We need a ball screw linear axis for the small machine builders our dealers serve, mostly dispensing, screwdriving and light assembly. They want something low and wide that copes with an overhung load. They fit their own motor, so we sell it without one. Stroke is 300 mm, at 10 mm per turn, and I expect 1,500 a year. The dealers' sizing tables set the ratings, each taken alone: 4,092 N sideways at guide level, 2,250 N up or down, 1,100 N thrust at the payload bolts and 140 Nm of roll. A normal payload is 20 kg, sometimes with the axis upright. It should run at 0.7 m/s and repeat within ±0.02 mm.

Their machines leave 625 × 115 × 80 mm, coupling included, and the axis may weigh 5.5 kg. It works indoors, closed to IP40, with a G1/8 suction port. Whatever closes it mustn't have its outside rubbed, as that sheds dust. Greasing has to work with the payload on. It must fit what customers already own:
- Motor kits: 42 f7 spigot 2.5 high, four M4 on a 48 circle, a 30 mm two-claw coupling half for a size 14 spider, tips 26.9 beyond the motor face.
- Payload plates: two rows 91 apart, M5 pairs 52.5 and 92.5 apart, a 5 H7 pin hole mid-row.
- Mounting claws for a 100 mm wide base, gripping 5.5 to 13 above its underside.
- Proximity switches for a size 8 T-slot.

Parts and labour have to stay under €450, or the dealers have no margin. We mill, turn, saw, weld and assemble in house. Outside we have the usual firms for sheet metal, forging, castings, extrusions, plastics and rubber, grinding, gears, heat treatment and coatings, and all the bearing catalogues.

---

**1. What the ratings ask for**

Thrust of 1,100 N at 10 mm lead needs 1,100 × 0.010 / 2π = 1.75 Nm, or about 1.95 Nm at 90% efficiency. At 0.7 m/s the screw turns at 4,200 rpm. The thrust may act on one bolt row, 45.5 mm off centre and 29.5 mm above the screw, so the guide also sees 50 Nm of yaw and 32 Nm of pitch. Roll of 140 Nm is the harder case, and it sets the guide.

**2. Two small rails, with the screw between them**

- One size 12 rail in the middle fails. Each of two blocks would take 70 Nm across ball rows 12 mm apart: 5.8 kN a row, against 5.4 kN, half the block's static rating.
- One size 20 rail would carry the moment, but its block stands about 30 mm high instead of 13. With the screw above it, the axis grows from 70 to about 94 mm. The limit is 80.
- Two size 12 rails 53 mm apart, with four extra-long blocks 107.5 mm apart along the stroke, leave room for the nut's housing to dip between them. Roll puts 140 / (2 × 0.053) = 1,320 N on a block. Its static rating is 10.8 kN.

I buy rails and blocks as a set, because ground ball tracks of our own would cost more.

**3. One rail leads, the other follows**

The profile is extruded 6063-T6. It weighs roughly 1.9 kg. In steel the same section would weigh 5.6 kg and break the mass limit alone. Both rail seats are milled 12.4 wide for 12 mm rails. The near rail is pushed against its outer flank, the datum. The far one has 0.2 mm a side and is tightened while the carriage runs along it, so the blocks set it parallel.

The holes in the ends are measured from these seats. Two 4 mm dowels then put each cover's bearing on the nut's axis with nothing to adjust.

**4. A rolled 10 × 10 screw**

A ground screw costs more, and repeatability depends on play rather than lead error, so I take a rolled one.

- Whirling: the longest free length is 401 mm, from the nut to the floating bearing. With an 8.3 mm root and both ends taken as pinned, the critical speed is about 6,200 rpm. We run at about two thirds of it.
- Buckling: 374 mm from nut to fixed bearing, pinned, gives π²EI/L² = 3.4 kN, three times the thrust.
- Journal: 1.95 Nm gives 90 MPa even if only the 4.8 mm left under the keyway counts.

A double-row angular contact bearing, 8 × 22 × 11, takes thrust both ways in the drive cover. A 626 bearing floats in the end cover, so heat can lengthen the screw.

**5. Closing the top without rubbing it**

Bellows would have to share the 58 mm of length left under the limit. Each would fold to 29 mm and open to 329, about eleven to one, which is too much for the low folds that fit here. A steel strip needs no length.

The strip is 301 spring stainless, 78 mm wide and 0.08 thick. Magnet strips hold its edges down. Inside the carriage it rises 13.3 mm over two acetal deflectors and two glide bars. Rollers could press it down again, but they would run on its outer face. Magnets underneath do it without touching. The bends have a radius of 39 mm, so the stress is 190,000 × 0.08 / (2 × 39.4) = 193 MPa, low for hard strip that flexes on every pass, as its fatigue strength is 400 MPa or more. The crest lies 1.2 mm under the lid.

A ferritic keeper under each deflector magnet shuts it in and keeps its field off the ball screw.

The strip's lifted edges run free beside the carriage's ledges. A gap of 1.0 mm there would be just the size of the IP40 probe, and drift would widen it on one side. The bed in the profile lets the strip drift 0.2 mm, so each ledge stands 0.5 mm off, and the gaps range from 0.3 to 0.7 mm. Bed and ledges are milled to 0.05 mm, and the strip is ordered to 0.05 mm in width and 1 mm a metre in camber. Together that adds 0.2 mm at most, so the wider gap stays within 0.9 mm and the other still keeps the edge from rubbing. The slit under the ledges is 0.7 mm.

**6. The carriage as a bridge**

The payload sits on two ledges outside the strip. A 9 mm bridge under the strip joins them to two legs, which stand on the blocks. Roll loads each ledge with 140 / 0.091 = 1,540 N. At the leg, 21.5 mm inboard, that gives about 25 MPa in the bridge, after its screw holes. Extruded 6061-T6 gives the section, and milling makes the seats.

Three M6 ports a side lead grease to the blocks and the nut. They open below the payload plate.

**7. Length and stops**

The length adds up as 15.6 end cover + 193.4 carriage + 300 stroke + 2 × 0.8 overrun + 7.5 pilot + 21.5 drive cover = 539.6 mm. The coupling adds 26.9.

Four TPU buffers stand 0.5 mm proud, for homing. Then the carriage's legs meet the covers, metal on metal, with the plastic caps still 0.7 mm clear.

**8. How the pieces are made**

- Covers: A356, gravity die cast, then milled and painted. Milling them from billet 1,500 times a year would waste metal and machine time. They need 1° of draft outside and 3° on cores.
- Profile and carriage: extruded, sawn, milled, anodised.
- Retainer, nut ring and spacers: turned from 11SMnPb30. The spacers' faces are ground.
- Coupling hub: 7075-T6, turned, broached and milled.
- Deflectors, glide bars, lid, caps, inserts and buffers: moulded.
- Keepers and clamp plates: laser cut. The strip is cut from slit coil.
- Bought: guide set, ball screw with machined ends, bearings, magnets, plugs and fasteners.

There are no cables on the axis. The profile has a switch slot on each side, and the carriage has M3 holes for a flag.

**9. Assembly and service**

1. Screw down the near rail and snug the far one. Glue in the magnet strips and press in the dowels.
2. Put the magnets in the deflectors and stake the keepers over them.
3. Screw the blocks to the carriage from above, through its bridge and legs. Fit screw and nut, key screw and nut ring, then magnets, glide bars, deflectors and plugs.
4. Run the carriage onto the rails and tighten the far rail. Fill the open gaps beside both rails with epoxy, keeping it off the ball tracks. Once it has set, move the carriage and fill where it stood.
5. Slip the first spacer onto the screw and fit the drive cover with its bearing and retainer. Add the second spacer, hold the screw by its 8 mm flats, through the open top, and tighten the locknut.
6. Lay in the strip, slide in the lid and snap on the caps.
7. Fit the floating bearing, its clip and the end cover. Clamp the strip with 0.5 Nm at most, because the slot's roof is thin. Fit the hub last, and stick the label for upright use, which isn't in the model yet, on the drive cover's side.

To change a strip, loosen its clamps, prise off the caps and slide the lid out over the low end cover.

**10. Check against the brief**

| Target | Verdict |
|---|---|
| 300 mm stroke, 10 mm per turn | Met, with 0.3 mm before each buffer |
| 625 × 115 × 80 mm | Met: 566.5 × 102 × 70 |
| 5.5 kg | Met: 4.75 kg |
| 2,250 N up or down | Met: 563 N a block, against a static rating of 10.8 kN |
| 140 Nm roll | Met as a static load: 1,320 N a block, safety 8. Running life at that load to be tested |
| 4,092 N sideways | Met by the sum: 1,023 N a block, 11 MPa on the epoxy beside the rails. To be tested at 4,092 N |
| 1,100 N thrust | Structure holds: the screw buckles at 3.4 kN, and each M3 retainer screw takes 275 N, where it yields at about 2.2 kN. Nut and bearing ratings to be confirmed on the ordered parts |
| 20 kg, upright | Open until a brake on the customer's motor is settled. The thrust suffices: 21 kg pulls with 206 N, against 1,100 N |
| 0.7 m/s | Whirling is clear; nut and strip to be tested |
| ±0.02 mm | Not shown: the screw's order must limit the nut's play, which it doesn't yet. Then to be tested |
| IP40 | Met beside the strip, with gaps of 0.9 mm at most; the rest to be tested |
| Outside not rubbed | Clear as laid out; magnet pull to be tested on the first coil |
| Suction port, greasing with payload on | Met: G1/8 in the end cover, and grease ports in the carriage's sides, centred 11.7 mm below the payload face |
| Customers' motor kits, plates, claws and switches | Met: spigot 41.96 × 2.5, M4 on 48, claw tips at 26.9; M5 rows 91 apart, pairs 52.5 and 92.5, 5 H7 pin holes; claw groove from 5.5 to 13; size 8 slots with a 5.2 mouth |
| €450 | Not costed |

Weak spots:
- **Rail grip.** At the worst place only four M3 screws lie under the two blocks on a rail. At about 300 N of friction each they hold 1.2 kN, against 2.05 kN. The neighbouring screws can't be relied on for the rest. So epoxy fills the gaps beside both rails once they are tight, and the seats' flanks take the load. A block's 1,023 N on 47 × 2 mm of flank is 11 MPa, where epoxy bears 50 or more. It bends the thinnest rib, 1.8 mm, with 1,023 × 1 / (47 × 1.8² / 6) = 40 MPa, against a yield of about 170. This has to be tested at 4,092 N, and changing a rail takes heat.
- **Buffers.** A 21 kg moving mass at 0.7 m/s carries about 5 J, far beyond them. Only the drive's limits prevent a crash, so the manual must have the axis homed slowly first, and the limits then set to bring it to rest within the 300 mm.
- **Back-driving.** 20 kg upright turns the screw with 0.3 Nm, and the axis has no brake of its own. Upright, the customer's motor must have a spring-applied brake, and the carriage must rest on its lower stop or a prop before motor or coupling comes off. The manual must ask for both, and so must the label on the drive cover's side, where whoever fits or removes the motor sees it. A tag on the hub would have to come off before the screw turns.

**11. Before release**

Release waits for the sideways test at 4,092 N, and for the other tests, the ratings, the limit on the nut's play and the costing that section 10 leaves open. Upright sales wait until the manual, the label and the dealers' tables all ask for the brake.

design.py (build123d, millimetres) builds the pieces and their assembly, and ends with product, the parts list, where each made piece names the folder of its shop programs. Its other words: bodies: what moves as one, the first standing still; joins: how the copies of a body hold; joints: a tree, each at 0 in the pose drawn; stops: copies that meet at the end of a range; couples: gears, screws, belts and cables; order: each copy with the way it comes from, and how far; show: about six seconds of the product at work; stands: false if it is held, hung or bolted down; mounted: what a wall, door or bench holds; bends: pressed aside as the other moves; carries: the load of its use; yearly: how many are made in a year; spec: the ratings, loads, sizes and flows of such a product; tools: tool points with their payload; unit: two parts of one bought reducer or screw. Part 1 of 2:

FILE: design.py
"""Wide ball screw linear axis: 100 mm profile, 300 mm stroke, 10 mm lead, sold without a motor.

x runs from the end cover to the motor face. Most pieces keep z = 0 at the underside of the profile.
"""
import math

from build123d import *


# The axis
STROKE, LEAD = 300, 10
LENGTH, WIDTH, HEIGHT = 539.6, 102, 70
END_T, DRIVE_T = 15.6, 21.5  # thickness of the covers
DRIVE_X = LENGTH - DRIVE_T
CARRIAGE_X = 314
LAST_X = LENGTH - 126.5  # its centre at the drive end of the stroke
FIRST_X = LAST_X - STROKE
OVERRUN = 0.3  # to each buffer, so that tolerances leave the whole stroke
SCREW_Z = 40.5
TRACK_Y, TRACK_Z = 26.5, HEIGHT - 47  # centre of each rail, level with its balls
PITCH = {3: 0.5, 4: 0.7, 5: 0.8, 6: 1.0}  # ISO 261 coarse threads
LEAD_IN = 0.3
DRAFT, LEAST_DRAFT, CORE_DRAFT, CORE_R = 1, 0.6, 3, 1.5
SIDES = (-1, 1)

# Profile
PROFILE_L, PROFILE_W, PROFILE_H = DRIVE_X - END_T, 100, 52
PROFILE_TOP_Y, SHOULDER_Z, SHOULDER_R = 47.4, 46.5, 20  # the sides curve in toward the top
SLOT_Z, SLOT_MOUTH, SLOT_LIP = 38, 5.2, 2.5  # slot 8 for T-slot proximity switches
SLOT_H, SLOT_DEPTH = 6.6, 6.5  # its inside
GROOVE_Z, GROOVE_TOP, GROOVE_Y, TOE_Y = 5.5, 13, 46.5, 49.5  # groove for the mounting claws
OPENING_Y, LIP_Z, WALL_Y = 33.4, 48, 41.2  # inside of the open top
FLANK_Y, FLANK_Z = 45, 31.5  # the walls are thinner beside the guide blocks
FLOOR_Z = 12  # top of the hollow base
CHAMBERS = [(0, 33, 2, 10), (23.8, 10.4, 2, 11), (-23.8, 10.4, 2, 11)]  # y, width, bottom, top
SEAT_RIB, SEAT_DEPTH = 2.2, 2  # the ribs beside a rail
SEAT_ROOM = 0.4  # a seat is this much wider than its rail
# The near rail is the datum, pushed against its seat's outer flank; the far one floats, and is set parallel to it by the blocks
SEAT_Y = (SEAT_ROOM / 2 - TRACK_Y, TRACK_Y)
COVER_SCREWS = [(s * y, z) for y, z in ((44.5, 48), (32.5, 8)) for s in SIDES]
COVER_THREAD = 17  # depth of their M4 threads
DOWELS = [(s * 40.5, 8) for s in SIDES]
DOWEL_D, DOWEL_L, DOWEL_IN, DOWEL_CORE = 4, 12, 7, 3.8  # ISO 2338
DOWEL_DEPTH = DOWEL_L - DOWEL_IN + 0.5
DOWEL_PRESS, DOWEL_SLIP = 3.97, 4.02  # reamed; they put each cover's bearing on the nut's axis, which the rail seats give

# Cover strip
STRIP_W, STRIP_T, STRIP_Z = 78, 0.08, 51.7  # thin enough for the magnets to bend
STRIP_BED_Y = 39.2  # its shoulders let the strip drift 0.2 a side
MAGNET_Y, MAGNET_L, MAGNET_W, MAGNET_T, MAGNET_GROOVE = 36.5, PROFILE_L - 0.5, 3, 1.5, 3.3
# Its way over the carriage is two arcs and a slope; the crest is long enough to keep it 1 clear of the bridge's corners
CREST_X, RAMP_L, LIFT, RAMP_ANGLE = 50, 46, 13.3, 25
SLOPE = math.radians(RAMP_ANGLE)
RAMP_R = (RAMP_L * math.sin(SLOPE) - LIFT * math.cos(SLOPE)) / (2 - 2 * math.cos(SLOPE))
JAW_L, JAW_Z = 7.5, 54.3  # depth and roof of the slot that takes each end
STRIP_FROM, STRIP_TO = END_T - JAW_L + 0.5, DRIVE_X - 0.5
PLATE_L, PLATE_W, PLATE_T, PLATE_R = 66, 6.5, 1.52, 1
SET_SCREW_Y, SET_SCREW_L = 28, 5  # tightened to 0.5 N m at most: the roof of the slot is thin
CLAMP_X = (END_T - JAW_L / 2, DRIVE_X - JAW_L / 2)

# Ball guide: two miniature profile rails of size 12, each with two extra-long blocks
RAIL_L, RAIL_W, RAIL_H, RAIL_PITCH = 500, 12, 8, 25
RAIL_CBORE, RAIL_HOLE, RAIL_SEAT = 6.5, 3.5, 3.5  # M3; the head bears this far above the rail's foot
BALL_LINE, BALL_R = 6, 1.2
RAIL_Z, SEAT_W = TRACK_Z - BALL_LINE, RAIL_W + SEAT_ROOM
RAIL_SCREW_L, RAIL_THREAD = 10, 8
BLOCK_X, BLOCK_L, BLOCK_BODY_L, BLOCK_W, BLOCK_BOTTOM, BLOCK_TOP = 107.5 / 2, 59.5, 47.3, 27, 3, 13
BLOCK_HOLES, BLOCK_THREAD, BLOCK_SCREW_L, INLET_D = (30, 20), 3.5, 8, 2

# Carriage
CARRIAGE_L, CARRIAGE_W, LEDGE_EDGE = 180, 100, 0.5
LEDGE_Y, DECK_Z = 39.5, 53.5  # inner face and underside of the ledges; the gap beside the drifting strip stays under 1, for IP40
SKIRT_W, SKIRT_Z = 2.5, 52.7  # a rib under each ledge keeps the slit beside the lifted strip under 1, for IP40
BRIDGE_Z, STEP_X, STEP_Z, STEP_R = 62.5, 58, 48, 4  # top between the ledges, and steps for the deflectors
LEG_IN, LEG_OUT, FOOT_T, ACCESS_D = 11.5, 24, 5, 6  # legs, their feet on the blocks, and the way to the blocks' screws
FOOT_Y, FOOT_Z = TRACK_Y + BLOCK_W / 2, RAIL_Z + BLOCK_TOP
DATUM_Y, DATUM_Z = TRACK_Y - BLOCK_W / 2, FOOT_Z - 2  # the shoulder that the blocks are pushed against
BOSS_FROM, BOSS_TO, BOSS_Z, BOSS_Y, BOSS_HOLE, BOSS_R = -8, 41, 23, 8, 19, 6  # the nut's housing
ROW_Y, MOUNT_X, PIN_D, PIN_DEPTH = 91 / 2, (52.5 / 2, 92.5 / 2), 5, 6  # payload face: M5 threads, 5 H7 pin holes
GREASE_Z, GUIDE_PORT_X, NUT_PORT_X, PORT_THREAD = 58.3, BLOCK_X, 17.3, 8
PLUG_L, KEY_SCREW_L = 6, 8
DUCT_Y, DUCT_D, GUTTER_W, GUTTER_DEPTH = 20, 4, 4.8, 1  # down each leg, then along the foot to the block's inlet
FLAG_X, FLAG_Z, FLAG_THREAD = (-32, 2), 59.5, 6  # M3 threads for the switch flag
LID_TOP, LID_T, LID_EDGE, LID_PLAY = 69.3, 1.5, 1.2, 0.3
LID_Z = LID_TOP - 2 * LID_T
GATE_SCAR = 0.5  # the ledges guide the lid, and its grooves leave this room for what stands of its gate
CAP_T, CAP_TOP, CAP_FACE_Y, CAP_SIDE_X = 6, 69.6, 46.5, 2
CAP_ARCH_Z, CAP_FOOT_Y, CAP_WING_Z = 56, 44.5, 56
CAP_GUARD = 0.7  # the legs end this far ahead of the caps: they are the hard stop, metal on metal
LEG_X = CARRIAGE_L / 2 + CAP_T + CAP_GUARD
PEG_Y, PEG_D, PEG_L, PEG_HOLE, PEG_DEPTH = 44, 2.6, 3.5, 3, 4  # on one side only, so that a cap can't latch upside down
TONGUE_Z, TONGUE_L, TONGUE_H, TONGUE_T, TONGUE_PLAY = 63, 23, 5.5, 2, 0.1
PRY_GAP = 1.2  # at a tongue's tip, for a screwdriver
BARB, BARB_H, BARB_L, BARB_LAND, CATCH_DEPTH, CATCH_PLAY, PRY_BEVEL = 0.7, 2.6, 2.4, 0.8, 0.8, 0.2, 0.8
INSERT_L, INSERT_H, INSERT_T, INSERT_PLAY = 88.6, 8, 3, 0.3
STUD_D, STUD_HOLE, STUD_HEAD_D, STUD_HEAD_T = 2, 2.3, 3.6, 1  # an insert's studs, staked behind the cap
STUD_Y = (-30, 6, 30)  # the middle one is off centre, so that an insert goes in only with its gate down
INSERT_GATE_X, WINDOW_L, WINDOW_W = 1, 5, 1.6  # that gate, from the insert's back, and the window under it in the cap

# What leads the strip over the carriage, touching its underside only
DEFLECTOR_L, DEFLECTOR_W, DEFLECTOR_WALL = 36.5, 64, 2
DEFLECTOR_R, DEFLECTOR_CORNER = DEFLECTOR_WALL / 2, 1.5  # radii along its roof, and up its walls
DEFLECTOR_SCREW_X, DEFLECTOR_SCREW_Y, DEFLECTOR_SEAT = 5.5, 20, 50.5
PULL_L, PULL_PLAY, PULL_EDGE = 60, 0.4, 0.4  # length of the block magnets, their play a side in the plastic, and their broken edges
POCKET_R, POCKET_CORNER = 0.8, 1  # radii along the roof of a magnet's pocket, and up its walls
FOOT_PULL_X, FOOT_PULL_W, FOOT_PULL_H = 30, 8, 3  # in a deflector's toe, where the strip lies flattest: draws it down, clear of the cap
KEEPER_W, KEEPER_T = 16, PLATE_T  # the plate under that magnet: shuts it in, and keeps its field off the ball screw
KEEPER_X = DEFLECTOR_L - KEEPER_W / 2  # it ends flush with the toe
KEEPER_STUDS, STUD_BOSS_D = [(FOOT_PULL_X - FOOT_PULL_W / 2 - DEFLECTOR_WALL, s * 29.3) for s in SIDES], 2.6
TOP_PULL_X, TOP_PULL_W, TOP_PULL_H = 26.5, 10, 2  # under a glide bar: keeps the strip from arching into the lid
TOP_SEAT_L, TOP_SEAT_W, TOP_SEAT_R, TOP_SEAT_DEPTH = PULL_L + 4, TOP_PULL_W + 0.2, 2.5, 0.5  # it is glued into the bridge
GLIDE_FROM, GLIDE_TO, GLIDE_W, GLIDE_T = 19, CREST_X + 1, 78, STRIP_Z + LIFT - BRIDGE_Z
GLIDE_SCREW_X, GLIDE_SCREW_L, GLIDE_SINK = 39, 8, 4.5  # the screws bear this far down, so their heads stay 1.5 under the strip
GLIDE_BOSS_D, GLIDE_BOSS_H, GLIDE_BOSS_HOLE = 9, 3.5, 9.3  # in bosses that locate the bar in the bridge

# Ball screw and its bearings
SCREW_D, SCREW_BALL, SCREW_ROOT = 10, 2, 8.3
FLATS_X, FLATS_L, FLATS_AF = 490, 12, 8  # a spanner holds the screw here, through the open top, while the locknut is turned
NUT_D, NUT_L, NUT_KEY_W, NUT_KEY_DEPTH = 22, 30, 5.05, 1.5
NUT_X, NUT_SEAT_D = NUT_PORT_X - NUT_L / 2, NUT_D + 0.02
RING_D, RING_PITCH, RING_L, RING_BORE, RING_EDGE = 24, 1, 8, 12, 0.7
RING_PIN_R, RING_PIN_D, RING_PIN_DEPTH = 8.5, 2.5, 3
RING_RELIEF_X, RING_THREAD_X = 28, 30.5
FIXED_D, FIXED_OD, FIXED_W, FIXED_X = 8, 22, 11, 1.5  # bearing 30/8, from the drive cover's inner face
LOOSE_D, LOOSE_OD, LOOSE_W, LOOSE_X = 6, 19, 6, 8.5  # bearing 626
TAIL_D = LOOSE_D + 0.005  # k5
LOOSE_SEAT_D, LOOSE_FLOOR, CLIP_D, CLIP_T, TAIL_X = LOOSE_OD + 0.01, 5.5, 5, 0.7, 6.3
SPACER_OD, SPACER_L, SPACER_BORE, SPACER_EDGE = 12, 2.5, 8.03, 0.2
LOCKNUT_T = 6.8
RETAINER_D, RETAINER_T, RETAINER_LIP, RETAINER_BORE = 36, 4, 1.3, 18
RETAINER_X = FIXED_X + FIXED_W + RETAINER_LIP
RECESS_X = RETAINER_X - 0.3  # the flange stays clear of the cover, so the lip clamps the bearing at any tolerance
RETAINER_PCD, RETAINER_THREAD, RETAINER_SCREW_L = 29, 7, 10
JOURNAL_D, KEY_W, KEY_L, KEY_DEPTH, KEY_Z = 6, 2, 10, 1.2, 8  # DIN 6885 key
KEY_SEAT_W = KEY_W - 0.02  # P9

HUB_D, HUB_L, HUB_EDGE, CLAW_L, CLAW_ANGLE = 30, 16, 0.5, 10, 39
HUB_X = LENGTH + 26.9 - HUB_L - CLAW_L
CLAW_R, LOBE_AT, LOBE_R = 8, 11.5, 5.2  # the claws' hollow flanks take a size 14 spider
HUB_BORE = JOURNAL_D + 0.01
SLIT_W, HUB_SCREW_X, HUB_SCREW_Z, HUB_SEAT, HUB_CBORE = 1, 9, 7, 4, 7.5

# Covers
STOCK = 1.1  # machining stock on the castings
CBORE_D, CLEAR_D, COVER_SCREW_L = 8.2, 4.5, 25
END_W, END_TOP, END_BOTTOM, END_R = 101.2, 59, 1.5, 1.5
END_SEAT = 5.5  # where the screw heads bear
CROWN_Z, CROWN_R, CROWN_ANGLE = 27.5, 23, 2  # the face falls away from a flat disc
END_FACETS = [
    ((5.7, 0, END_TOP), (5.7, 10, END_TOP), (0.6, 0, 54.8)),  # top
    ((5.5, 0, 1.7), (5.5, 10, 1.7), (0.2, 0, 3.3)),  # bottom
    ((5.4, 50.4, 10), (5.4, 50.4, 40), (1.2, 49.3, 10)),  # side
    ((16, 50.6, 54.5), (16, 49.5, END_TOP), (5.4, 50.3, 54.5)),  # shoulder
    ((1.4, 45.8, 55.3), (1.4, 49.2, 51.7), (6.5, 48.3, END_TOP)),  # upper corner
    ((0.8, 39, 3.1), (1.3, 49.2, 9), (9.6, 50.5, 2.2)),  # lower corner
]
END_POCKETS = [(0, 16, 52, 21, 8), (34, 20.5, 11, 13, 8), (-34, 20.5, 11, 13, 8)]  # y, z, width, height, depth
AIR_Z, AIR_D, AIR_PITCH, AIR_CORE, AIR_PLUG_L = 13.5, 9.728, 0.907, 8.8, 6  # suction port, G1/8 to ISO 228
DRIVE_BOTTOM, DRIVE_R, DRIVE_PARTING, DRIVE_EDGE = 2, 2, 13, 0.7
DRIVE_SEAT = 16
LEAN_Z, LEAN_R = 58, 6
DRIVE_FACETS = [
    ((-STOCK, 0, LEAN_Z), (-STOCK, 10, LEAN_Z), (2.7, 0, HEIGHT)),  # the inner face leans back
    ((-STOCK, 50.8, 44), (11.5, 51, HEIGHT), (2.7, 48.7, HEIGHT)),  # cheek
    ((14, 51, 2.5), (DRIVE_T, 51, 9.5), (DRIVE_T, 39, 2)),  # lower corner
]
DRIVE_POCKETS = [(s * 16.5, 16, 23, 20, 12) for s in SIDES]
LEDGE_ROOT_Y, LEDGE_TIP_Y, LEDGE_BLEND, EDGE_R = 44.5, 42, 1.5, 0.8
PILOT_Y, PILOT_Z, PILOT_R = OPENING_Y - 0.4, 29, 3  # enters the profile; it is the strip's lower jaw and the hard stop
SPIGOT_D, SPIGOT_H, RECESS_D = 41.96, 2.5, 37  # motor face: 42 f7 spigot
MOTOR_PCD, MOTOR_THREAD = 48, 8  # four M4 threads for the motor kit
BUFFERS = [(s * 19, 36) for s in SIDES]
BUFFER_HOLE, BUFFER_BORE, BUFFER_IN = 7.8, 3, 6
BUFFER_BEAD, BUFFER_RING, BUFFER_ROOM = 8.6, 3, 8.8  # its bead springs out behind the ring at the hole's mouth
BEAD_Z, BEAD_LAND = BUFFER_IN - BUFFER_RING - 0.2, 1
BUFFER_OUT = FIRST_X - OVERRUN - LEG_X - END_T  # all that it gives before the leg meets the cover


def rounded(corners, plane=Plane.XY):
    """A face through corners (u, v) or (u, v, radius)."""
    with BuildSketch(plane) as outline:
        with BuildLine():
            Polyline(*[c[:2] for c in corners], close=True)
        make_face()
        for u, v, *radius in corners:
            if radius:
                fillet(outline.vertices().sort_by_distance((u, v, 0))[0], radius[0])
    return outline.sketch


def both_sides(half):
    """The whole outline from its half at u > 0."""
    return half + [(-u, *rest) for u, *rest in reversed(half)]


def across(x, y=0, z=0):
    """The plane square to the stroke, with y to the right and z up."""
    return Plane((x, y, z), x_dir=(0, 1, 0), z_dir=(1, 0, 0))


def facing(way, spot):
    """The place at spot whose z axis points along way."""
    return Plane(spot, z_dir=way).location


def on_circle(diameter, start):
    """Four places (y, z) round the screw's axis."""
    angles = [math.radians(start + 90 * k) for k in range(4)]
    return [(diameter / 2 * math.cos(a), SCREW_Z + diameter / 2 * math.sin(a)) for a in angles]


def turned(outline):
    """The solid of revolution about z of an outline (r, z)."""
    with BuildPart() as body:
        revolve(rounded(outline, Plane.XZ), Axis.Z)
    return body.part


def drafted(sketch, length, way, angle):
    """The sketch drawn out along way, its sides leaning in by the angle."""
    with BuildPart() as body:
        extrude(sketch, length, dir=way)
        sides = body.faces().filter_by(lambda face: abs(face.normal_at().dot(Vector(way))) < 0.5)
        draft(sides, Plane(sketch.face().center(), z_dir=way), angle)
    return body.part


def hole(*steps, chamfer=LEAD_IN, point=False):
    """A hole down from z = 0 in steps (diameter, depth), with a chamfered mouth and perhaps a drill's point."""
    r = steps[0][0] / 2
    outline, top = [(0, 0), (r + chamfer, 0)] if chamfer else [(0, 0)], -chamfer
    for d, depth in steps:
        outline += [(d / 2, top), (d / 2, -depth)]
        top = -depth
    return turned(outline + [(0, top - point * 0.3 * steps[-1][0])])


def core_depth(d, depth):
    """How deep a blind thread is drilled."""
    return depth + 3 * PITCH[d]


def tapped(d, depth, drilled=None):
    """A blind metric thread with its core hole."""
    return hole((d, depth), (d - PITCH[d], drilled or core_depth(d, depth)), point=True)


def drill(shape, way, spots):
    """Cuts the hole into the face that looks along way, at every spot."""
    with Locations(*[facing(way, spot) for spot in spots]):
        add(shape, mode=Mode.SUBTRACT)


def cut_facets(facets, inside):
    """Cuts each plane, given by three points, and its mirror image off the piece; inside is a point that stays."""
    for points in facets:
        for side in SIDES if points[0][1] else (1,):
            a, b, c = (Vector(x, side * y, z) for x, y, z in points)
            normal = (b - a).cross(c - a)
            split(bisect_by=Plane(a, z_dir=normal * math.copysign(1, normal.dot(a - Vector(inside)))), keep=Keep.BOTTOM)


def creases(part, chosen):
    """The edges of a part at which its faces meet at over 12 degrees, and whose middles are chosen."""
    found = []
    for edge in part.edges().filter_by(lambda e: chosen(e @ 0.5)):
        normals = [face.normal_at(edge @ 0.5) for face in part.faces() if edge in face.edges()]
        if normals[0].get_angle(normals[-1]) > 12:
            found.append(edge)
    return found


def profile_section(stock=0):
    """The section, finished or as extruded with stock in the rails' seats and on the shoulders of the strip's bed."""
    side = PROFILE_W / 2
    slot = [(side, -SLOT_MOUTH / 2, 0.4), (side - SLOT_LIP, -SLOT_MOUTH / 2), (side - SLOT_LIP, -SLOT_H / 2), (side - SLOT_DEPTH, -SLOT_H / 2, 1)]
    slot += [(y, -z, *r) for y, z, *r in reversed(slot)]
    magnet_in, magnet_out, magnet_z = MAGNET_Y - MAGNET_GROOVE / 2, MAGNET_Y + MAGNET_GROOVE / 2, STRIP_Z - MAGNET_T
    rib_in, rib_out, rib_z = TRACK_Y - RAIL_W / 2 - SEAT_RIB, TRACK_Y + RAIL_W / 2 + SEAT_RIB, RAIL_Z + SEAT_DEPTH
    half = [
        (TOE_Y, 0, 0.8), (TOE_Y, GROOVE_Z, 0.4), (GROOVE_Y, GROOVE_Z, 0.5), (GROOVE_Y, GROOVE_TOP - 1, 0.8), (side, GROOVE_TOP, 0.4),
        *[(y, SLOT_Z + z, *r) for y, z, *r in slot],
        (side, SHOULDER_Z, SHOULDER_R), (PROFILE_TOP_Y, PROFILE_H, 0.6), (STRIP_BED_Y - stock, PROFILE_H), (STRIP_BED_Y - stock, STRIP_Z),
        (magnet_out, STRIP_Z), (magnet_out, magnet_z), (magnet_in, magnet_z), (magnet_in, STRIP_Z),
        (OPENING_Y, STRIP_Z, 0.5), (OPENING_Y, LIP_Z, 0.5), (WALL_Y, LIP_Z, 2), (WALL_Y, FLANK_Z, 1), (FLANK_Y, FLANK_Z - 3, 2),
        (FLANK_Y, FLOOR_Z + 5, 2), (WALL_Y - 2, FLOOR_Z, 2), (rib_out, FLOOR_Z, 1.5), (rib_out, rib_z, 0.5), (rib_in, rib_z, 0.5), (rib_in, FLOOR_Z, 1.5),
    ]
    with BuildSketch(Plane.YZ) as section:
        add(rounded(both_sides(half)))
        for y, width, bottom, top in CHAMBERS:
            with Locations((y, (bottom + top) / 2)):
                RectangleRounded(width, top - bottom, 1.5, mode=Mode.SUBTRACT)
        with Locations(*[(y, RAIL_Z + stock) for y in SEAT_Y]):
            Rectangle(SEAT_W - 2 * stock, RAIL_H, align=(Align.CENTER, Align.MIN), mode=Mode.SUBTRACT)
    return section.sketch


RAIL_HOLES = [(k + 0.5) * RAIL_PITCH - RAIL_L / 2 for k in range(RAIL_L // RAIL_PITCH)]
RAIL_SCREWS = [(PROFILE_L / 2 + x, s * TRACK_Y) for s in SIDES for x in RAIL_HOLES]


def make_profile():
    with BuildPart() as profile:
        extrude(profile_section(), PROFILE_L, dir=(1, 0, 0))
        drill(hole((3, RAIL_THREAD)), (0, 0, 1), [(x, y, RAIL_Z) for x, y in RAIL_SCREWS])
        # The ends are drilled from the solid, measured from the datum rail's flank
        for x, way in ((0, -1), (PROFILE_L, 1)):
            drill(tapped(4, COVER_THREAD), (way, 0, 0), [(x, y, z) for y, z in COVER_SCREWS])
            drill(hole((DOWEL_PRESS, DOWEL_IN), (DOWEL_CORE, DOWEL_IN + 1), point=True), (way, 0, 0), [(x, y, z) for y, z in DOWELS])
    return profile.part


def carriage_section(stock=0):
    """The extruded section, with stock on the payload face, the ledges' inner faces and the guide's seats."""
    groove_y, groove_low, groove_high = LEDGE_Y + LID_EDGE + LID_PLAY + GATE_SCAR, LID_Z - LID_PLAY / 2, LID_Z + LID_T + LID_PLAY / 2
    half = [
        (BOSS_Y, BOSS_Z), (LEG_IN, DATUM_Z), (DATUM_Y + stock, DATUM_Z), (DATUM_Y + stock, FOOT_Z - stock),
        (FOOT_Y, FOOT_Z - stock), (FOOT_Y, FOOT_Z + FOOT_T, 0.5), (LEG_OUT, FOOT_Z + FOOT_T, 2), (LEG_OUT, DECK_Z, 2),
        (LEDGE_Y, DECK_Z), (LEDGE_Y, SKIRT_Z, 0.4), (LEDGE_Y + SKIRT_W, SKIRT_Z, 0.4), (LEDGE_Y + SKIRT_W, DECK_Z),
        (CARRIAGE_W / 2, DECK_Z, 0.4), (CARRIAGE_W / 2, HEIGHT - LEDGE_EDGE),
        (CARRIAGE_W / 2 - LEDGE_EDGE - stock, HEIGHT + stock), (LEDGE_Y - stock, HEIGHT + stock),
        (LEDGE_Y - stock, groove_high), (groove_y, groove_high), (groove_y, groove_low), (LEDGE_Y - stock, groove_low), (LEDGE_Y - stock, BRIDGE_Z, 0.4),
    ]
    with BuildSketch(Plane.YZ) as section:
        add(rounded(both_sides(half)))
        with Locations((0, SCREW_Z)):
            Circle(BOSS_HOLE / 2, mode=Mode.SUBTRACT)
    return section.sketch


MOUNTS = [(sx * x, sy * ROW_Y) for sy in SIDES for sx in SIDES for x in MOUNT_X]
BLOCKS = [(u * BLOCK_X, side * TRACK_Y) for side in SIDES for u in SIDES]
BLOCK_TAPS = [(u * BLOCK_HOLES[0] / 2, v * BLOCK_HOLES[1] / 2) for v in SIDES for u in SIDES]
BLOCK_SCREWS = [(x + u, y + v) for x, y in BLOCKS for u, v in BLOCK_TAPS]
DEFLECTOR_SCREWS = [(end * (STEP_X + DEFLECTOR_SCREW_X), s * DEFLECTOR_SCREW_Y) for end in SIDES for s in SIDES]
GLIDE_SCREWS = [(end * GLIDE_SCREW_X, s * TRACK_Y) for end in SIDES for s in SIDES]
DUCTS = [(u * GUIDE_PORT_X, side * DUCT_Y) for side in SIDES for u in SIDES]
PORT_X = (-GUIDE_PORT_X, NUT_PORT_X, GUIDE_PORT_X)
PEGS = [(end * CARRIAGE_L / 2, end * PEG_Y, TONGUE_Z) for end in SIDES]
DEFLECTOR_THREAD, KEY_THREAD, NUT_DUCT_Z = 7, 8, 55.3
NOSE_X, NOSE_Z = BLOCK_X + BLOCK_HOLES[0] / 2, STEP_Z - KEEPER_T - 0.3  # the legs' ends pass under the keepers
GUIDE_PORT_DEPTH = CARRIAGE_W / 2 - DUCT_Y + DUCT_D / 2
CATCH_X = CARRIAGE_L / 2 - TONGUE_L + TONGUE_H / 2


def make_carriage():
    end, side = CARRIAGE_L / 2, CARRIAGE_W / 2
    with BuildPart() as carriage:
        extrude(carriage_section(), LEG_X, both=True)
        # The ledges end short of the legs, behind the caps
        with Locations(*[(s * LEG_X, 0, HEIGHT) for s in SIDES]):
            Box(2 * (LEG_X - end), CARRIAGE_W, 2 * (HEIGHT - STEP_Z), mode=Mode.SUBTRACT)
        for s, spot in zip(SIDES, PEGS):
            drill(hole((PEG_HOLE, PEG_DEPTH), point=True), (s, 0, 0), [spot])
        # Tunnels for the screw leave the nut's housing standing
        with BuildSketch(Plane.XY.offset(DECK_Z)):
            with Locations((BOSS_TO + LEG_X / 2, 0), (BOSS_FROM - LEG_X / 2, 0)):
                RectangleRounded(LEG_X, 2 * LEG_IN, BOSS_R)
        extrude(amount=BOSS_Z - DECK_Z, mode=Mode.SUBTRACT)
        # Steps and threads for the deflectors, and seats for the glide bars and their magnets
        with BuildSketch(Plane.XY.offset(STEP_Z)):
            with Locations(*[(s * (STEP_X + end / 2), 0) for s in SIDES]):
                RectangleRounded(end, 2 * LEDGE_Y, STEP_R)
        extrude(amount=HEIGHT - STEP_Z, mode=Mode.SUBTRACT)
        with Locations(*[(s * LEG_X, 0, STEP_Z) for s in SIDES]):
            Box(2 * (LEG_X - NOSE_X), 2 * LEDGE_Y, 2 * (STEP_Z - NOSE_Z), mode=Mode.SUBTRACT)
        drill(tapped(3, DEFLECTOR_THREAD), (0, 0, 1), [(x, y, STEP_Z) for x, y in DEFLECTOR_SCREWS])
        drill(hole((GLIDE_BOSS_HOLE, GLIDE_BOSS_H), (3, BRIDGE_Z - DECK_Z + 2 * PITCH[3])), (0, 0, 1), [(x, y, BRIDGE_Z) for x, y in GLIDE_SCREWS])
        with BuildSketch(Plane.XY.offset(BRIDGE_Z)):
            with Locations(*[(s * TOP_PULL_X, 0) for s in SIDES]):
                RectangleRounded(TOP_SEAT_W, TOP_SEAT_L, TOP_SEAT_R)
        extrude(amount=-TOP_SEAT_DEPTH, mode=Mode.SUBTRACT)
        # Payload face
        drill(hole((5, HEIGHT - DECK_Z)), (0, 0, 1), [(x, y, HEIGHT) for x, y in MOUNTS])
        drill(hole((PIN_D, PIN_DEPTH), (PIN_D - 0.2, PIN_DEPTH + 0.6)), (0, 0, 1), [(0, s * ROW_Y, HEIGHT) for s in SIDES])
        # Holes for the blocks' screws, and the grease ducts to the blocks and to the nut
        drill(hole((ACCESS_D, BRIDGE_Z - FOOT_Z - FOOT_T), (3.4, BRIDGE_Z - FOOT_Z), chamfer=0), (0, 0, 1), [(x, y, BRIDGE_Z) for x, y in BLOCK_SCREWS])
        drill(hole((DUCT_D, GREASE_Z - FOOT_Z), chamfer=0, point=True), (0, 0, -1), [(x, y, FOOT_Z) for x, y in DUCTS])
        with BuildSketch(Plane.XY.offset(FOOT_Z)):
            with Locations(*[(x, (y + inlet) / 2) for (x, y), (_, inlet) in zip(DUCTS, BLOCKS)]):
                SlotCenterToCenter(TRACK_Y - DUCT_Y, GUTTER_W, rotation=90)
        extrude(amount=GUTTER_DEPTH, mode=Mode.SUBTRACT)
        drill(tapped(5, KEY_THREAD, NUT_DUCT_Z - BOSS_Z), (0, 0, -1), [(NUT_PORT_X, 0, BOSS_Z)])
        # Seat of the ball nut, and the thread of its ring
        steps = (RING_D + 0.5, 0), (RING_D, BOSS_TO - RING_THREAD_X), (RING_D - RING_PITCH, BOSS_TO - RING_RELIEF_X), (NUT_SEAT_D, BOSS_TO - NUT_X)
        drill(hole(*[(d, depth + LEG_X - BOSS_TO) for d, depth in steps], chamfer=0), (1, 0, 0), [(LEG_X, 0, SCREW_Z)])
        for s in SIDES:
            drill(tapped(6, PORT_THREAD, GUIDE_PORT_DEPTH), (0, s, 0), [(u * GUIDE_PORT_X, s * side, GREASE_Z) for u in SIDES])
            drill(tapped(6, PORT_THREAD, side), (0, s, 0), [(NUT_PORT_X, s * side, GREASE_Z)])
            drill(tapped(3, FLAG_THREAD), (0, s, 0), [(x, s * side, FLAG_Z) for x in FLAG_X])
            # Pockets for the caps' tongues, with a catch at their ends
            with BuildSketch(Plane.XZ.offset(s * side)):
                with Locations((-end, TONGUE_Z), (end, TONGUE_Z)):
                    SlotOverall(2 * TONGUE_L, TONGUE_H)
            extrude(amount=TONGUE_T, both=True, mode=Mode.SUBTRACT)
            drill(hole((TONGUE_H - 0.1, TONGUE_T + CATCH_DEPTH), chamfer=0), (0, s, 0), [(u * CATCH_X, s * side, TONGUE_Z) for u in SIDES])
    return carriage.part


def make_nut_ring():
    """M24 x 1; a pin wrench drives it against the ball nut."""
    with BuildPart() as ring:
        Cylinder(RING_D / 2, RING_L, align=(Align.CENTER, Align.CENTER, Align.MIN))
        chamfer(ring.edges().filter_by(GeomType.CIRCLE), RING_EDGE)
        Hole(RING_BORE / 2)
        with Locations((0, 0, RING_L)), PolarLocations(RING_PIN_R, 4):
            add(hole((RING_PIN_D, RING_PIN_DEPTH), chamfer=0, point=True), mode=Mode.SUBTRACT)
    return ring.part


def ramp(rise, start=0, way=1):
    """The two arcs (x, z) on which the strip comes down from the crest, taken rise above its underside."""
    shift = rise - STRIP_T / 2
    crest, foot = STRIP_Z + STRIP_T / 2 + LIFT - RAMP_R, STRIP_Z + STRIP_T / 2 + RAMP_R
    upper = [(start + way * (RAMP_R + shift) * math.sin(a), crest + (RAMP_R + shift) * math.cos(a)) for a in (0, SLOPE / 2, SLOPE)]
    lower = [(start + way * (RAMP_L - (RAMP_R - shift) * math.sin(a)), foot - (RAMP_R - shift) * math.cos(a)) for a in (SLOPE, SLOPE / 2, 0)]
    return upper, lower


def under_ramp(rise):
    """All that lies under the strip's ramp, from the side; x = 0 is the wall of the carriage's step."""
    upper, lower = ramp(rise, CREST_X - STEP_X)
    with BuildSketch(Plane.XZ) as side:
        with BuildLine():
            ThreePointArc(*upper)
            Line(upper[-1], lower[0])
            ThreePointArc(*lower)
            Polyline(lower[-1], (lower[-1][0], STEP_Z - 1), (upper[0][0], STEP_Z - 1), upper[0])
        make_face()
    return side.sketch


def magnet_pocket(x, z, width, height):
    """The pocket for a block magnet that stands so high above the underside at z."""
    with BuildSketch(Plane.XY.offset(z)) as mouth:
        with Locations((x, 0)):
            RectangleRounded(width + 2 * PULL_PLAY, PULL_L + 2 * PULL_PLAY, POCKET_CORNER)
    with BuildPart() as pocket:
        add(drafted(mouth.sketch, height + 0.1, (0, 0, 1), DRAFT))
        fillet(pocket.faces().sort_by(Axis.Z)[-1].edges(), POCKET_R)
    return pocket.part


def stud(wall, staked):
    """A moulded stud that passes through a wall: with its head, or with the tail that the head is made from."""
    root, head, lean = STUD_D / 2, STUD_HEAD_D / 2, math.tan(math.radians(LEAST_DRAFT))
    neck = root - wall * lean
    tail = wall + STUD_HEAD_T * (head / neck) ** 2
    end = [(neck, wall), (head, wall), (head, wall + STUD_HEAD_T), (0, wall + STUD_HEAD_T)] if staked else [(root - tail * lean, tail), (0, tail)]
    return turned([(0, 0), (root, 0), *end])


def make_deflector(staked=True):
    """Lifts the strip from below, and the magnet in its foot draws the strip onto the curve. Two studs are staked over the keeper."""
    screws = [(DEFLECTOR_SCREW_X, s * DEFLECTOR_SCREW_Y) for s in SIDES]
    rise, boss = LIFT + STRIP_Z - STEP_Z + 1, 4.5
    with BuildSketch(Plane.XY.offset(STEP_Z)) as mouth:
        with Locations((DEFLECTOR_WALL, 0)):
            Rectangle(FOOT_PULL_X - FOOT_PULL_W / 2 - 2 * DEFLECTOR_WALL, DEFLECTOR_W - 2 * DEFLECTOR_WALL, align=(Align.MIN, Align.CENTER))
        with Locations(*[(0, y) for _, y in screws]):
            SlotCenterToCenter(2 * DEFLECTOR_SCREW_X, 2 * boss, mode=Mode.SUBTRACT)
        with Locations(*KEEPER_STUDS):
            Circle(STUD_BOSS_D / 2, mode=Mode.SUBTRACT)
        fillet([corner for corner in mouth.vertices() if abs(corner.X - DEFLECTOR_SCREW_X) > 0.1], DEFLECTOR_CORNER)
    with BuildPart() as hollow:
        add(drafted(mouth.sketch, rise, (0, 0, 1), DRAFT))
        extrude(under_ramp(-DEFLECTOR_WALL), DEFLECTOR_W, both=True, mode=Mode.INTERSECT)
        fillet(creases(hollow.part, lambda at: at.Z > STEP_Z + 1), DEFLECTOR_R)
    pocket, pin = magnet_pocket(FOOT_PULL_X, STEP_Z, FOOT_PULL_W, FOOT_PULL_H), stud(KEEPER_T, staked)
    with BuildPart() as deflector:
        with BuildSketch(Plane.XY.offset(STEP_Z)):
            RectangleRounded(DEFLECTOR_L, DEFLECTOR_W, DEFLECTOR_CORNER, align=(Align.MIN, Align.CENTER))
        extrude(amount=rise, taper=DRAFT)
        extrude(under_ramp(0), DEFLECTOR_W, both=True, mode=Mode.INTERSECT)
        fillet(creases(deflector.part, lambda at: at.Z > STEP_Z + 1), DEFLECTOR_R)
        add([hollow.part, pocket], mode=Mode.SUBTRACT)
        with BuildSketch(Plane.XY.offset(DEFLECTOR_SEAT)):
            with Locations(*screws):
                Circle(3)
        extrude(amount=rise, taper=-DRAFT, mode=Mode.SUBTRACT)
        drill(hole((3.4, DEFLECTOR_SEAT - STEP_Z), chamfer=0), (0, 0, 1), [(x, y, DEFLECTOR_SEAT) for x, y in screws])
        with Locations(*[facing((0, 0, -1), (x, y, STEP_Z)) for x, y in KEEPER_STUDS]):
            add(pin)
    return deflector.part


def make_magnet_keeper():
    """Ferritic, so that it carries the magnet's flux from pole to pole. x = 0 is the deflector's back."""
    with BuildPart() as keeper:
        with BuildSketch():
            with Locations((KEEPER_X, 0)):
                RectangleRounded(KEEPER_W, DEFLECTOR_W, PLATE_R)
            with Locations(*KEEPER_STUDS):
                Circle(STUD_HOLE / 2, mode=Mode.SUBTRACT)
        extrude(amount=KEEPER_T)
    return keeper.part


def make_glide_bar():
    """Carries the strip over the bridge. x = 0 is the carriage's centre."""
    pocket = magnet_pocket(TOP_PULL_X, 0, TOP_PULL_W, TOP_PULL_H - TOP_SEAT_DEPTH)
    screws = [(GLIDE_SCREW_X, s * TRACK_Y) for s in SIDES]
    with BuildPart() as bar:
        with BuildSketch():
            with Locations((GLIDE_FROM, 0)):
                RectangleRounded(GLIDE_TO - GLIDE_FROM, GLIDE_W, 2, align=(Align.MIN, Align.CENTER))
        extrude(amount=GLIDE_T, taper=DRAFT)
        fillet(bar.faces().sort_by(Axis.Z)[-1].edges(), GLIDE_TO - CREST_X)
        add(pocket, mode=Mode.SUBTRACT)
        with BuildSketch():
            with Locations(*screws):
                Circle(GLIDE_BOSS_D / 2)
        extrude(amount=-GLIDE_BOSS_H, taper=DRAFT)
        with BuildSketch(Plane.XY.offset(GLIDE_T - GLIDE_SINK)):
            with Locations(*screws):
                Circle(3)
        extrude(amount=GLIDE_SINK, taper=-DRAFT, mode=Mode.SUBTRACT)
        drill(hole((3.4, GLIDE_BOSS_H), chamfer=0), (0, 0, -1), [(x, y, -GLIDE_BOSS_H) for x, y in screws])
    return bar.part


def make_carriage_lid():
    """Its edges slide into grooves in the ledges, and the caps shut it in."""
    length, width, rib, fields = CARRIAGE_L - 2 * LID_PLAY, 2 * (LEDGE_Y - LID_PLAY), 1, 6
    with BuildPart() as lid:
        with BuildSketch(Plane.XY.offset(LID_Z)):
            Rectangle(length, 2 * (LEDGE_Y + LID_EDGE))
        extrude(amount=LID_T)
        chamfer(lid.edges().filter_by(Axis.Z), 0.8)
        with BuildSketch(Plane.XY.offset(LID_Z + LID_T)):
            Rectangle(length, width)
        extrude(amount=LID_T, taper=DRAFT)
        # Ribbed underside
        step = (length - 2 * LID_T + rib) / fields
        with BuildSketch(Plane.XY.offset(LID_Z)):
            with GridLocations(step, 0, fields, 1):
                RectangleRounded(step - rib, width - 2 * LID_T, 1)
        extrude(amount=LID_T, taper=DRAFT, mode=Mode.SUBTRACT)
        fillet([edge for roof in lid.faces().filter_by(Plane.XY).group_by(Axis.Z)[1] if roof.normal_at().Z < 0 for edge in roof.edges()], 0.3)
    return lid.part


def make_carriage_cap():
    """Arches over the strip; two tongues snap into the carriage's sides. x = 0 is the carriage's end."""
    side, inner = CARRIAGE_W / 2 - TONGUE_PLAY, CARRIAGE_W / 2 - TONGUE_T + TONGUE_PLAY
    plan = [(x, y, *r) for y, x, *r in both_sides([(side, 0), (side, CAP_SIDE_X, 1.5), (CAP_FACE_Y, CAP_T, 1.5)])]
    front = both_sides([(LEDGE_Y, CAP_ARCH_Z, 0.5), (LEDGE_Y + 0.3, DECK_Z, 0.5), (CAP_FOOT_Y, DECK_Z, 0.5), (CAP_FOOT_Y + 0.3, CAP_WING_Z, 0.8),
                        (side + 1, CAP_WING_Z), (side + 1, CAP_TOP)])
    tip = CATCH_X - CARRIAGE_L / 2
    catch = tip + math.sqrt((TONGUE_H - 0.1) ** 2 - BARB_H**2) / 2 - CATCH_PLAY
    peg = turned([(0, -1), (PEG_D / 2, -1), (PEG_D / 2, PEG_L - 0.5), (PEG_D / 2 - 0.5, PEG_L), (0, PEG_L)])
    with BuildPart() as cap:
        for way in SIDES:
            add(drafted(rounded(plan, Plane.XY.offset(TONGUE_Z)), 10, (0, 0, way), LEAST_DRAFT))
        extrude(rounded(front, Plane.YZ), CAP_T, both=True, mode=Mode.INTERSECT)
        fillet(cap.faces().sort_by(Axis.Z)[-1].edges().filter_by(lambda e: e.center().X > 1), 0.7)
        for s in SIDES:
            with BuildSketch(Plane.XZ.offset(-s * inner)):
                with Locations((0, TONGUE_Z)):
                    SlotOverall(2 * (TONGUE_L - PRY_GAP), TONGUE_H - 2 * TONGUE_PLAY)
                with Locations((1, TONGUE_Z)):
                    Rectangle(2 * TONGUE_L, 2 * TONGUE_H, align=(Align.MIN, Align.CENTER), mode=Mode.SUBTRACT)
            extrude(amount=-s * (TONGUE_T - 2 * TONGUE_PLAY))
            barb = [(catch, s * inner), (catch, s * (inner - BARB)), (catch - BARB_LAND, s * (inner - BARB)), (catch - BARB_L, s * inner)]
            extrude(rounded(barb, Plane.XY.offset(TONGUE_Z)), BARB_H / 2, both=True)
            bevel = [(catch - BARB_L, s * inner), (PRY_GAP - TONGUE_L, s * (inner + PRY_BEVEL)), (-TONGUE_L, s * inner)]
            extrude(rounded(bevel, Plane.XY.offset(TONGUE_Z)), TONGUE_H, both=True, mode=Mode.SUBTRACT)
        with Locations(facing((-1, 0, 0), (0, PEG_Y, TONGUE_Z))):
            add(peg)
        with BuildSketch(across(CAP_T - INSERT_T, 0, TONGUE_Z)):
            SlotOverall(INSERT_L, INSERT_H)
        extrude(amount=CAP_T, mode=Mode.SUBTRACT)
        drill(hole((STUD_HOLE, CAP_T), chamfer=0), (-1, 0, 0), [(0, y, TONGUE_Z) for y in STUD_Y])
        # Window up through the arch, for what stands of the insert's gate
        with BuildSketch(Plane.XY.offset(CAP_ARCH_Z)):
            with Locations((CAP_T - INSERT_T + INSERT_GATE_X, 0)):
                RectangleRounded(WINDOW_W, WINDOW_L, 0.5)
        extrude(amount=TONGUE_Z - CAP_ARCH_Z, taper=DRAFT, mode=Mode.SUBTRACT)
    return cap.part


def make_cap_insert(staked=True):
    """Shuts the cored face of a cap. Its studs get their heads once it is fitted."""
    pin = stud(CAP_T - INSERT_T, staked)
    with BuildPart() as insert:
        with BuildSketch(Plane.YZ):
            SlotOverall(INSERT_L - INSERT_PLAY, INSERT_H - INSERT_PLAY)
        extrude(amount=INSERT_T)
        chamfer(insert.edges().group_by(Axis.X)[0], LEAD_IN)
        with Locations(*[facing((-1, 0, 0), (0, y, 0)) for y in STUD_Y]):
            add(pin)
    return insert.part


def make_cover_strip():
    """Flat when free; it is drawn as the deflectors bend it, and the wave travels with the carriage. x = 0 is the wave's middle."""
    start, end = STRIP_FROM - CARRIAGE_X, STRIP_TO - CARRIAGE_X
    with BuildPart() as strip:
        with BuildSketch(Plane.XZ):
            with BuildLine():
                for rise in (0, STRIP_T):
                    for way, x in ((-1, start), (1, end)):
                        upper, lower = ramp(rise, way * CREST_X, way)
                        ThreePointArc(*upper)
                        Line(upper[-1], lower[0])
                        ThreePointArc(*lower)
                        Line(lower[-1], (x, STRIP_Z + rise))
                    Line((-CREST_X, STRIP_Z + LIFT + rise), (CREST_X, STRIP_Z + LIFT + rise))
                for x in (start, end):
                    Line((x, STRIP_Z), (x, STRIP_Z + STRIP_T))
            make_face()
        extrude(amount=STRIP_W / 2, both=True)
    return strip.part


def make_clamp_plate():
    with BuildPart() as plate:
        with BuildSketch():
            RectangleRounded(PLATE_W, PLATE_L, PLATE_R)
        extrude(amount=PLATE_T)
    return plate.part


def make_buffer():
    r, bore, length = BUFFER_HOLE / 2, BUFFER_BORE / 2, BUFFER_IN + BUFFER_OUT
    lean = math.tan(math.radians(DRAFT))
    return turned([(bore + BEAD_Z * lean, 0), (r - LEAD_IN, 0), (BUFFER_BEAD / 2, BEAD_Z - BEAD_LAND), (BUFFER_BEAD / 2, BEAD_Z), (r, BEAD_Z),
                   (r - (length - BEAD_Z) * lean, length, 0.5), (bore + (length - BEAD_Z) * lean, length), (bore, BEAD_Z)])


def core_pockets(pockets, x, way):
    """Cores the pockets out of the raw face at x, which looks along way."""
    for y, z, width, height, depth in pockets:
        outline = rounded(both_sides([(width / 2, -height / 2, 4), (width / 2, height / 2, 4)]), across(x, y, z))
        core = drafted(outline, depth + STOCK, (-way, 0, 0), CORE_DRAFT)
        add(core.fillet(CORE_R, core.faces().sort_by(Axis((0, 0, 0), (way, 0, 0)))[0].edges()), mode=Mode.SUBTRACT)


def cored_bore(d, depth):
    """A drafted core that leaves stock in a bore of that diameter."""
    return turned([(0, 0), (d / 2 - STOCK, 0), (d / 2 - STOCK - depth * math.tan(math.radians(CORE_DRAFT)), -depth, CORE_R), (0, -depth)])


def end_cover_casting():
    """As it leaves the die, which parts at the inner face."""
    back, top = END_T + STOCK, END_TOP + 0.1
    with BuildPart() as casting:
        add(drafted(rounded(both_sides([(END_W / 2, END_BOTTOM, END_R), (END_W / 2, top)]), across(back)), back + 1, (-1, 0, 0), DRAFT))
        crown = [(0, 0), (CROWN_R, 0), (END_W, (END_W - CROWN_R) * math.tan(math.radians(CROWN_ANGLE))), (END_W, 2 * back), (0, 2 * back)]
        with Locations(across(0, 0, CROWN_Z).location):
            add(turned(crown), mode=Mode.INTERSECT)
        cut_facets(END_FACETS, (END_T / 2, 0, CROWN_Z))
        fillet(creases(casting.part, lambda at: at.X < END_T), EDGE_R)
        core_pockets(END_POCKETS, back, 1)
        drill(cored_bore(LOOSE_OD, END_T - LOOSE_FLOOR), (1, 0, 0), [(back, 0, SCREW_Z)])
    return casting.part


def make_end_cover():
    with BuildPart() as cover:
        add(end_cover_casting())
        split(bisect_by=across(END_T), keep=Keep.BOTTOM)
        drill(hole((CBORE_D, END_SEAT), (CLEAR_D, END_T), chamfer=0), (-1, 0, 0), [(0, y, z) for y, z in COVER_SCREWS])
        drill(hole((AIR_D, END_T - END_POCKETS[0][-1] + 1)), (-1, 0, 0), [(0, 0, AIR_Z)])
        drill(hole((4, END_TOP - JAW_Z + 1), chamfer=0), (0, 0, 1), [(END_T - JAW_L / 2, s * SET_SCREW_Y, END_TOP + 0.5) for s in SIDES])
        # Seat of the floating bearing, slot for the strip, dowel and buffer holes
        drill(hole((LOOSE_SEAT_D, END_T - LOOSE_FLOOR), chamfer=0.5), (1, 0, 0), [(END_T, 0, SCREW_Z)])
        with BuildSketch(across(END_T, 0, (STRIP_Z + JAW_Z) / 2)):
            SlotCenterToCenter(STRIP_W + 0.4, JAW_Z - STRIP_Z)
        extrude(amount=-JAW_L, mode=Mode.SUBTRACT)
        drill(hole((DOWEL_SLIP, DOWEL_DEPTH), (DOWEL_CORE, DOWEL_DEPTH + 1), point=True), (1, 0, 0), [(END_T, y, z) for y, z in DOWELS])
        drill(buffer_hole(), (1, 0, 0), [(END_T, y, z) for y, z in BUFFERS])
    return cover.part


def buffer_hole():
    return hole((BUFFER_HOLE, BUFFER_RING), (BUFFER_ROOM, BUFFER_IN), chamfer=0.5)


def pilot_outline(grow=0, top=JAW_Z):
    return both_sides([(PILOT_Y + grow, PILOT_Z - grow, PILOT_R + grow), (PILOT_Y + grow, top)])

def drive_cover_casting():
    """As it leaves the die. x = 0 is the inner face."""
    front, tip = DRIVE_T + STOCK, DRIVE_T + SPIGOT_H + STOCK
    outline = rounded(both_sides([(WIDTH / 2, DRIVE_BOTTOM, DRIVE_R), (WIDTH / 2, HEIGHT, DRIVE_R)]), across(DRIVE_PARTING))
    with BuildPart() as ledge:
        root = both_sides([(LEDGE_ROOT_Y, JAW_Z - STOCK), (LEDGE_ROOT_Y, END_TOP)])
        nose = both_sides([(LEDGE_TIP_Y, JAW_Z - STOCK / 2), (LEDGE_TIP_Y, END_TOP - 0.2)])
        loft([rounded(root, across(0)), rounded(nose, across(-JAW_L))])
        fillet(ledge.edges().filter_by(lambda e: e.center().X < -1 and e.center().Z > JAW_Z), EDGE_R)
    with BuildPart() as casting:
        add(drafted(outline, DRIVE_PARTING + STOCK, (-1, 0, 0), DRAFT))
        add(drafted(outline, front - DRIVE_PARTING, (1, 0, 0), DRAFT))
        chamfer(casting.faces().sort_by(Axis.X)[-1].edges(), DRIVE_EDGE + STOCK)
        cut_facets(DRIVE_FACETS, (DRIVE_T / 2, 0, SCREW_Z))
        fillet(casting.edges().filter_by(Axis.Y).sort_by_distance((-STOCK, 0, LEAN_Z))[0], LEAN_R)
        fillet(creases(casting.part, lambda at: at.X < DRIVE_PARTING - 1 and at.Z > END_TOP + 1), EDGE_R)
        add(ledge.part)
        fillet(creases(casting.part, lambda at: -STOCK - 0.1 < at.X < 0 and at.Z > JAW_Z and abs(at.Y) < LEDGE_ROOT_Y), LEDGE_BLEND)
        add(drafted(rounded(pilot_outline(STOCK + 0.2, JAW_Z + 1), across(0)), JAW_L + STOCK, (-1, 0, 0), 2 * DRAFT))
        with Locations(across(front, 0, SCREW_Z).location):
            Cone(SPIGOT_D / 2 + STOCK, SPIGOT_D / 2 + STOCK - 0.2, SPIGOT_H, align=(Align.CENTER, Align.CENTER, Align.MIN))
        fillet(creases(casting.part, lambda at: abs(at.X - front) < 0.01 and math.hypot(at.Y, at.Z - SCREW_Z) < SPIGOT_D / 2 + 2 * STOCK), CORE_R)
        core_pockets(DRIVE_POCKETS, -STOCK, -1)
        drill(cored_bore(RECESS_D, tip - RECESS_X - STOCK), (1, 0, 0), [(tip, 0, SCREW_Z)])
        drill(cored_bore(FIXED_OD, RECESS_X - FIXED_X), (1, 0, 0), [(RECESS_X + STOCK, 0, SCREW_Z)])
        drill(cored_bore(RETAINER_BORE, JAW_L + STOCK), (-1, 0, 0), [(-JAW_L - STOCK, 0, SCREW_Z)])
    return casting.part


def make_drive_cover():
    tip = DRIVE_T + SPIGOT_H
    with BuildPart() as cover:
        add(drive_cover_casting())
        # Stop face on the pilot; inner face, round the pilot and under the ledge, and the slot for the strip
        split(bisect_by=across(-JAW_L), keep=Keep.TOP)
        with BuildSketch(Plane.YZ):
            Rectangle(2 * WIDTH, JAW_Z, align=(Align.CENTER, Align.MIN))
            add(rounded(pilot_outline(top=STRIP_Z)), mode=Mode.SUBTRACT)
        extrude(amount=-2 * JAW_L, mode=Mode.SUBTRACT)
        drill(hole((4, END_TOP - JAW_Z + 1), chamfer=0), (0, 0, 1), [(-JAW_L / 2, s * SET_SCREW_Y, END_TOP + 0.5) for s in SIDES])
        # Motor face with its spigot
        face = [(0, tip), (SPIGOT_D / 2 - 0.5, tip), (SPIGOT_D / 2, tip - 0.5), (SPIGOT_D / 2, DRIVE_T), (WIDTH, DRIVE_T), (WIDTH, 2 * tip), (0, 2 * tip)]
        with Locations(across(0, 0, SCREW_Z).location):
            add(turned(face), mode=Mode.SUBTRACT)
        drill(tapped(4, MOTOR_THREAD), (1, 0, 0), [(DRIVE_T, y, z) for y, z in on_circle(MOTOR_PCD, 0)])
        drill(hole((CBORE_D, DRIVE_T - DRIVE_SEAT), (CLEAR_D, DRIVE_T), chamfer=0), (1, 0, 0), [(DRIVE_T, y, z) for y, z in COVER_SCREWS])
        # Seat of the fixed bearing and its retainer, dowel and buffer holes
        drill(hole((RECESS_D, tip - RECESS_X)), (1, 0, 0), [(tip, 0, SCREW_Z)])
        drill(hole((FIXED_OD, RECESS_X - FIXED_X), (RETAINER_BORE, RECESS_X + JAW_L), chamfer=0.5), (1, 0, 0), [(RECESS_X, 0, SCREW_Z)])
        drill(tapped(3, RETAINER_THREAD), (1, 0, 0), [(RECESS_X, y, z) for y, z in on_circle(RETAINER_PCD, 45)])
        drill(hole((DOWEL_SLIP, DRIVE_T)), (-1, 0, 0), [(0, y, z) for y, z in DOWELS])
        drill(buffer_hole(), (-1, 0, 0), [(-JAW_L, y, z) for y, z in BUFFERS])
    return cover.part


LIP_D = FIXED_OD - 0.06


def make_bearing_retainer():
    """Its lip centres in the bearing's seat and clamps the outer ring."""
    with BuildPart() as retainer:
        Cylinder(RETAINER_D / 2, RETAINER_T, align=(Align.CENTER, Align.CENTER, Align.MIN))
        chamfer(retainer.edges().filter_by(GeomType.CIRCLE), LEAD_IN)
        Cylinder(LIP_D / 2, RETAINER_LIP, align=(Align.CENTER, Align.CENTER, Align.MAX))
        chamfer(retainer.edges().group_by(Axis.Z)[0], LEAD_IN)
        Hole(RETAINER_BORE / 2)
        with PolarLocations(RETAINER_PCD / 2, 4, start_angle=45):
            Hole(3.4 / 2)
    return retainer.part


def make_spacer():
    with BuildPart() as spacer:
        Cylinder(SPACER_OD / 2, SPACER_L, align=(Align.CENTER, Align.CENTER, Align.MIN))
        Hole(SPACER_BORE / 2)
        chamfer(spacer.edges().filter_by(GeomType.CIRCLE), SPACER_EDGE)
    return spacer.part


KEYWAY_TO = JOURNAL_D / 2 + KEY_W - KEY_DEPTH + 0.2


def make_coupling_hub():
    """The axis's half of a claw coupling, slit and keyed."""
    with BuildPart() as hub:
        Cylinder(HUB_D / 2, HUB_L + CLAW_L, align=(Align.CENTER, Align.CENTER, Align.MIN))
        chamfer(hub.edges().filter_by(GeomType.CIRCLE), HUB_EDGE)
        with BuildSketch(Plane.XY.offset(HUB_L)):
            Circle(CLAW_R)
            with PolarLocations(LOBE_AT, 4, start_angle=45):
                Circle(LOBE_R)
            with PolarLocations(0, 2):  # room for the motor hub's claws
                Polygon((0, 0), (HUB_D, -HUB_D), (HUB_D, HUB_D), align=None)
        extrude(amount=CLAW_L, mode=Mode.SUBTRACT)
        drill(hole((HUB_BORE, HUB_L)), (0, 0, -1), [(0, 0, 0)])
        # Keyway, slit and clamp screw
        Box(KEYWAY_TO, KEY_W, HUB_L, align=(Align.MAX, Align.CENTER, Align.MIN), mode=Mode.SUBTRACT)
        Box(HUB_D, SLIT_W, HUB_L, align=(Align.MIN, Align.CENTER, Align.MIN), mode=Mode.SUBTRACT)
        steps = (HUB_CBORE, HUB_D / 2 - HUB_SEAT), (CLEAR_D, HUB_D / 2), (4, HUB_D)
        drill(hole(*steps, chamfer=0), (0, 1, 0), [(HUB_SCREW_X, HUB_D / 2, HUB_SCREW_Z)])
    return hub.part


# Bought parts

THREAD_FROM, THREAD_TO = LOOSE_X + LOOSE_W, DRIVE_X + FIXED_X - SPACER_L
LOCKNUT_X = DRIVE_X + FIXED_X + FIXED_W + SPACER_L
KEY_SEAT = Plane((KEY_DEPTH - JOURNAL_D / 2, 0, HUB_X + KEY_Z), x_dir=(0, 0, 1), z_dir=(-1, 0, 0))


def rail_section(play=0):
    """With a ball groove in each flank; z = 0 is the rail's foot."""
    with BuildSketch(Plane.YZ) as section:
        Rectangle(RAIL_W + 2 * play, RAIL_H + play, align=(Align.CENTER, Align.MIN))
        with Locations(*[(s * RAIL_W / 2, BALL_LINE) for s in SIDES]):
            Circle(BALL_R - play / 10, mode=Mode.SUBTRACT)
    return section.sketch


def make_guide_rail():
    """Hardened and form-ground by its maker; its ends are chamfered for the blocks."""
    with BuildPart() as rail:
        extrude(rail_section(), RAIL_L / 2, both=True)
        chamfer([edge for face in rail.faces().filter_by(Plane.YZ) for edge in face.edges()], LEAD_IN)
        drill(hole((RAIL_CBORE, RAIL_H - RAIL_SEAT), (RAIL_HOLE, RAIL_H), chamfer=0), (0, 0, 1), [(x, 0, RAIL_H) for x in RAIL_HOLES])
    return rail.part


def make_guide_block():
    """A steel body with crowned raceways, and return caps with seals at its ends. z = 0 is the rail's foot."""
    height, inset, channel = BLOCK_TOP - BLOCK_BOTTOM, 0.3, rail_section(0.2)
    with BuildPart() as block:
        with Locations((0, 0, BLOCK_BOTTOM)):
            Box(BLOCK_BODY_L, BLOCK_W, height, align=(Align.CENTER, Align.CENTER, Align.MIN))
            chamfer(block.edges().filter_by(Axis.X).group_by(Axis.Z)[-1], inset)
            Box(BLOCK_L, BLOCK_W - 2 * inset, height - inset, align=(Align.CENTER, Align.CENTER, Align.MIN))
        extrude(channel, BLOCK_L, both=True, mode=Mode.SUBTRACT)
        drill(hole((3, BLOCK_THREAD), chamfer=0, point=True), (0, 0, 1), [(x, y, BLOCK_TOP) for x, y in BLOCK_TAPS])
        drill(hole((INLET_D, BLOCK_TOP - RAIL_H), chamfer=0), (0, 0, 1), [(0, 0, BLOCK_TOP)])
    return block.part
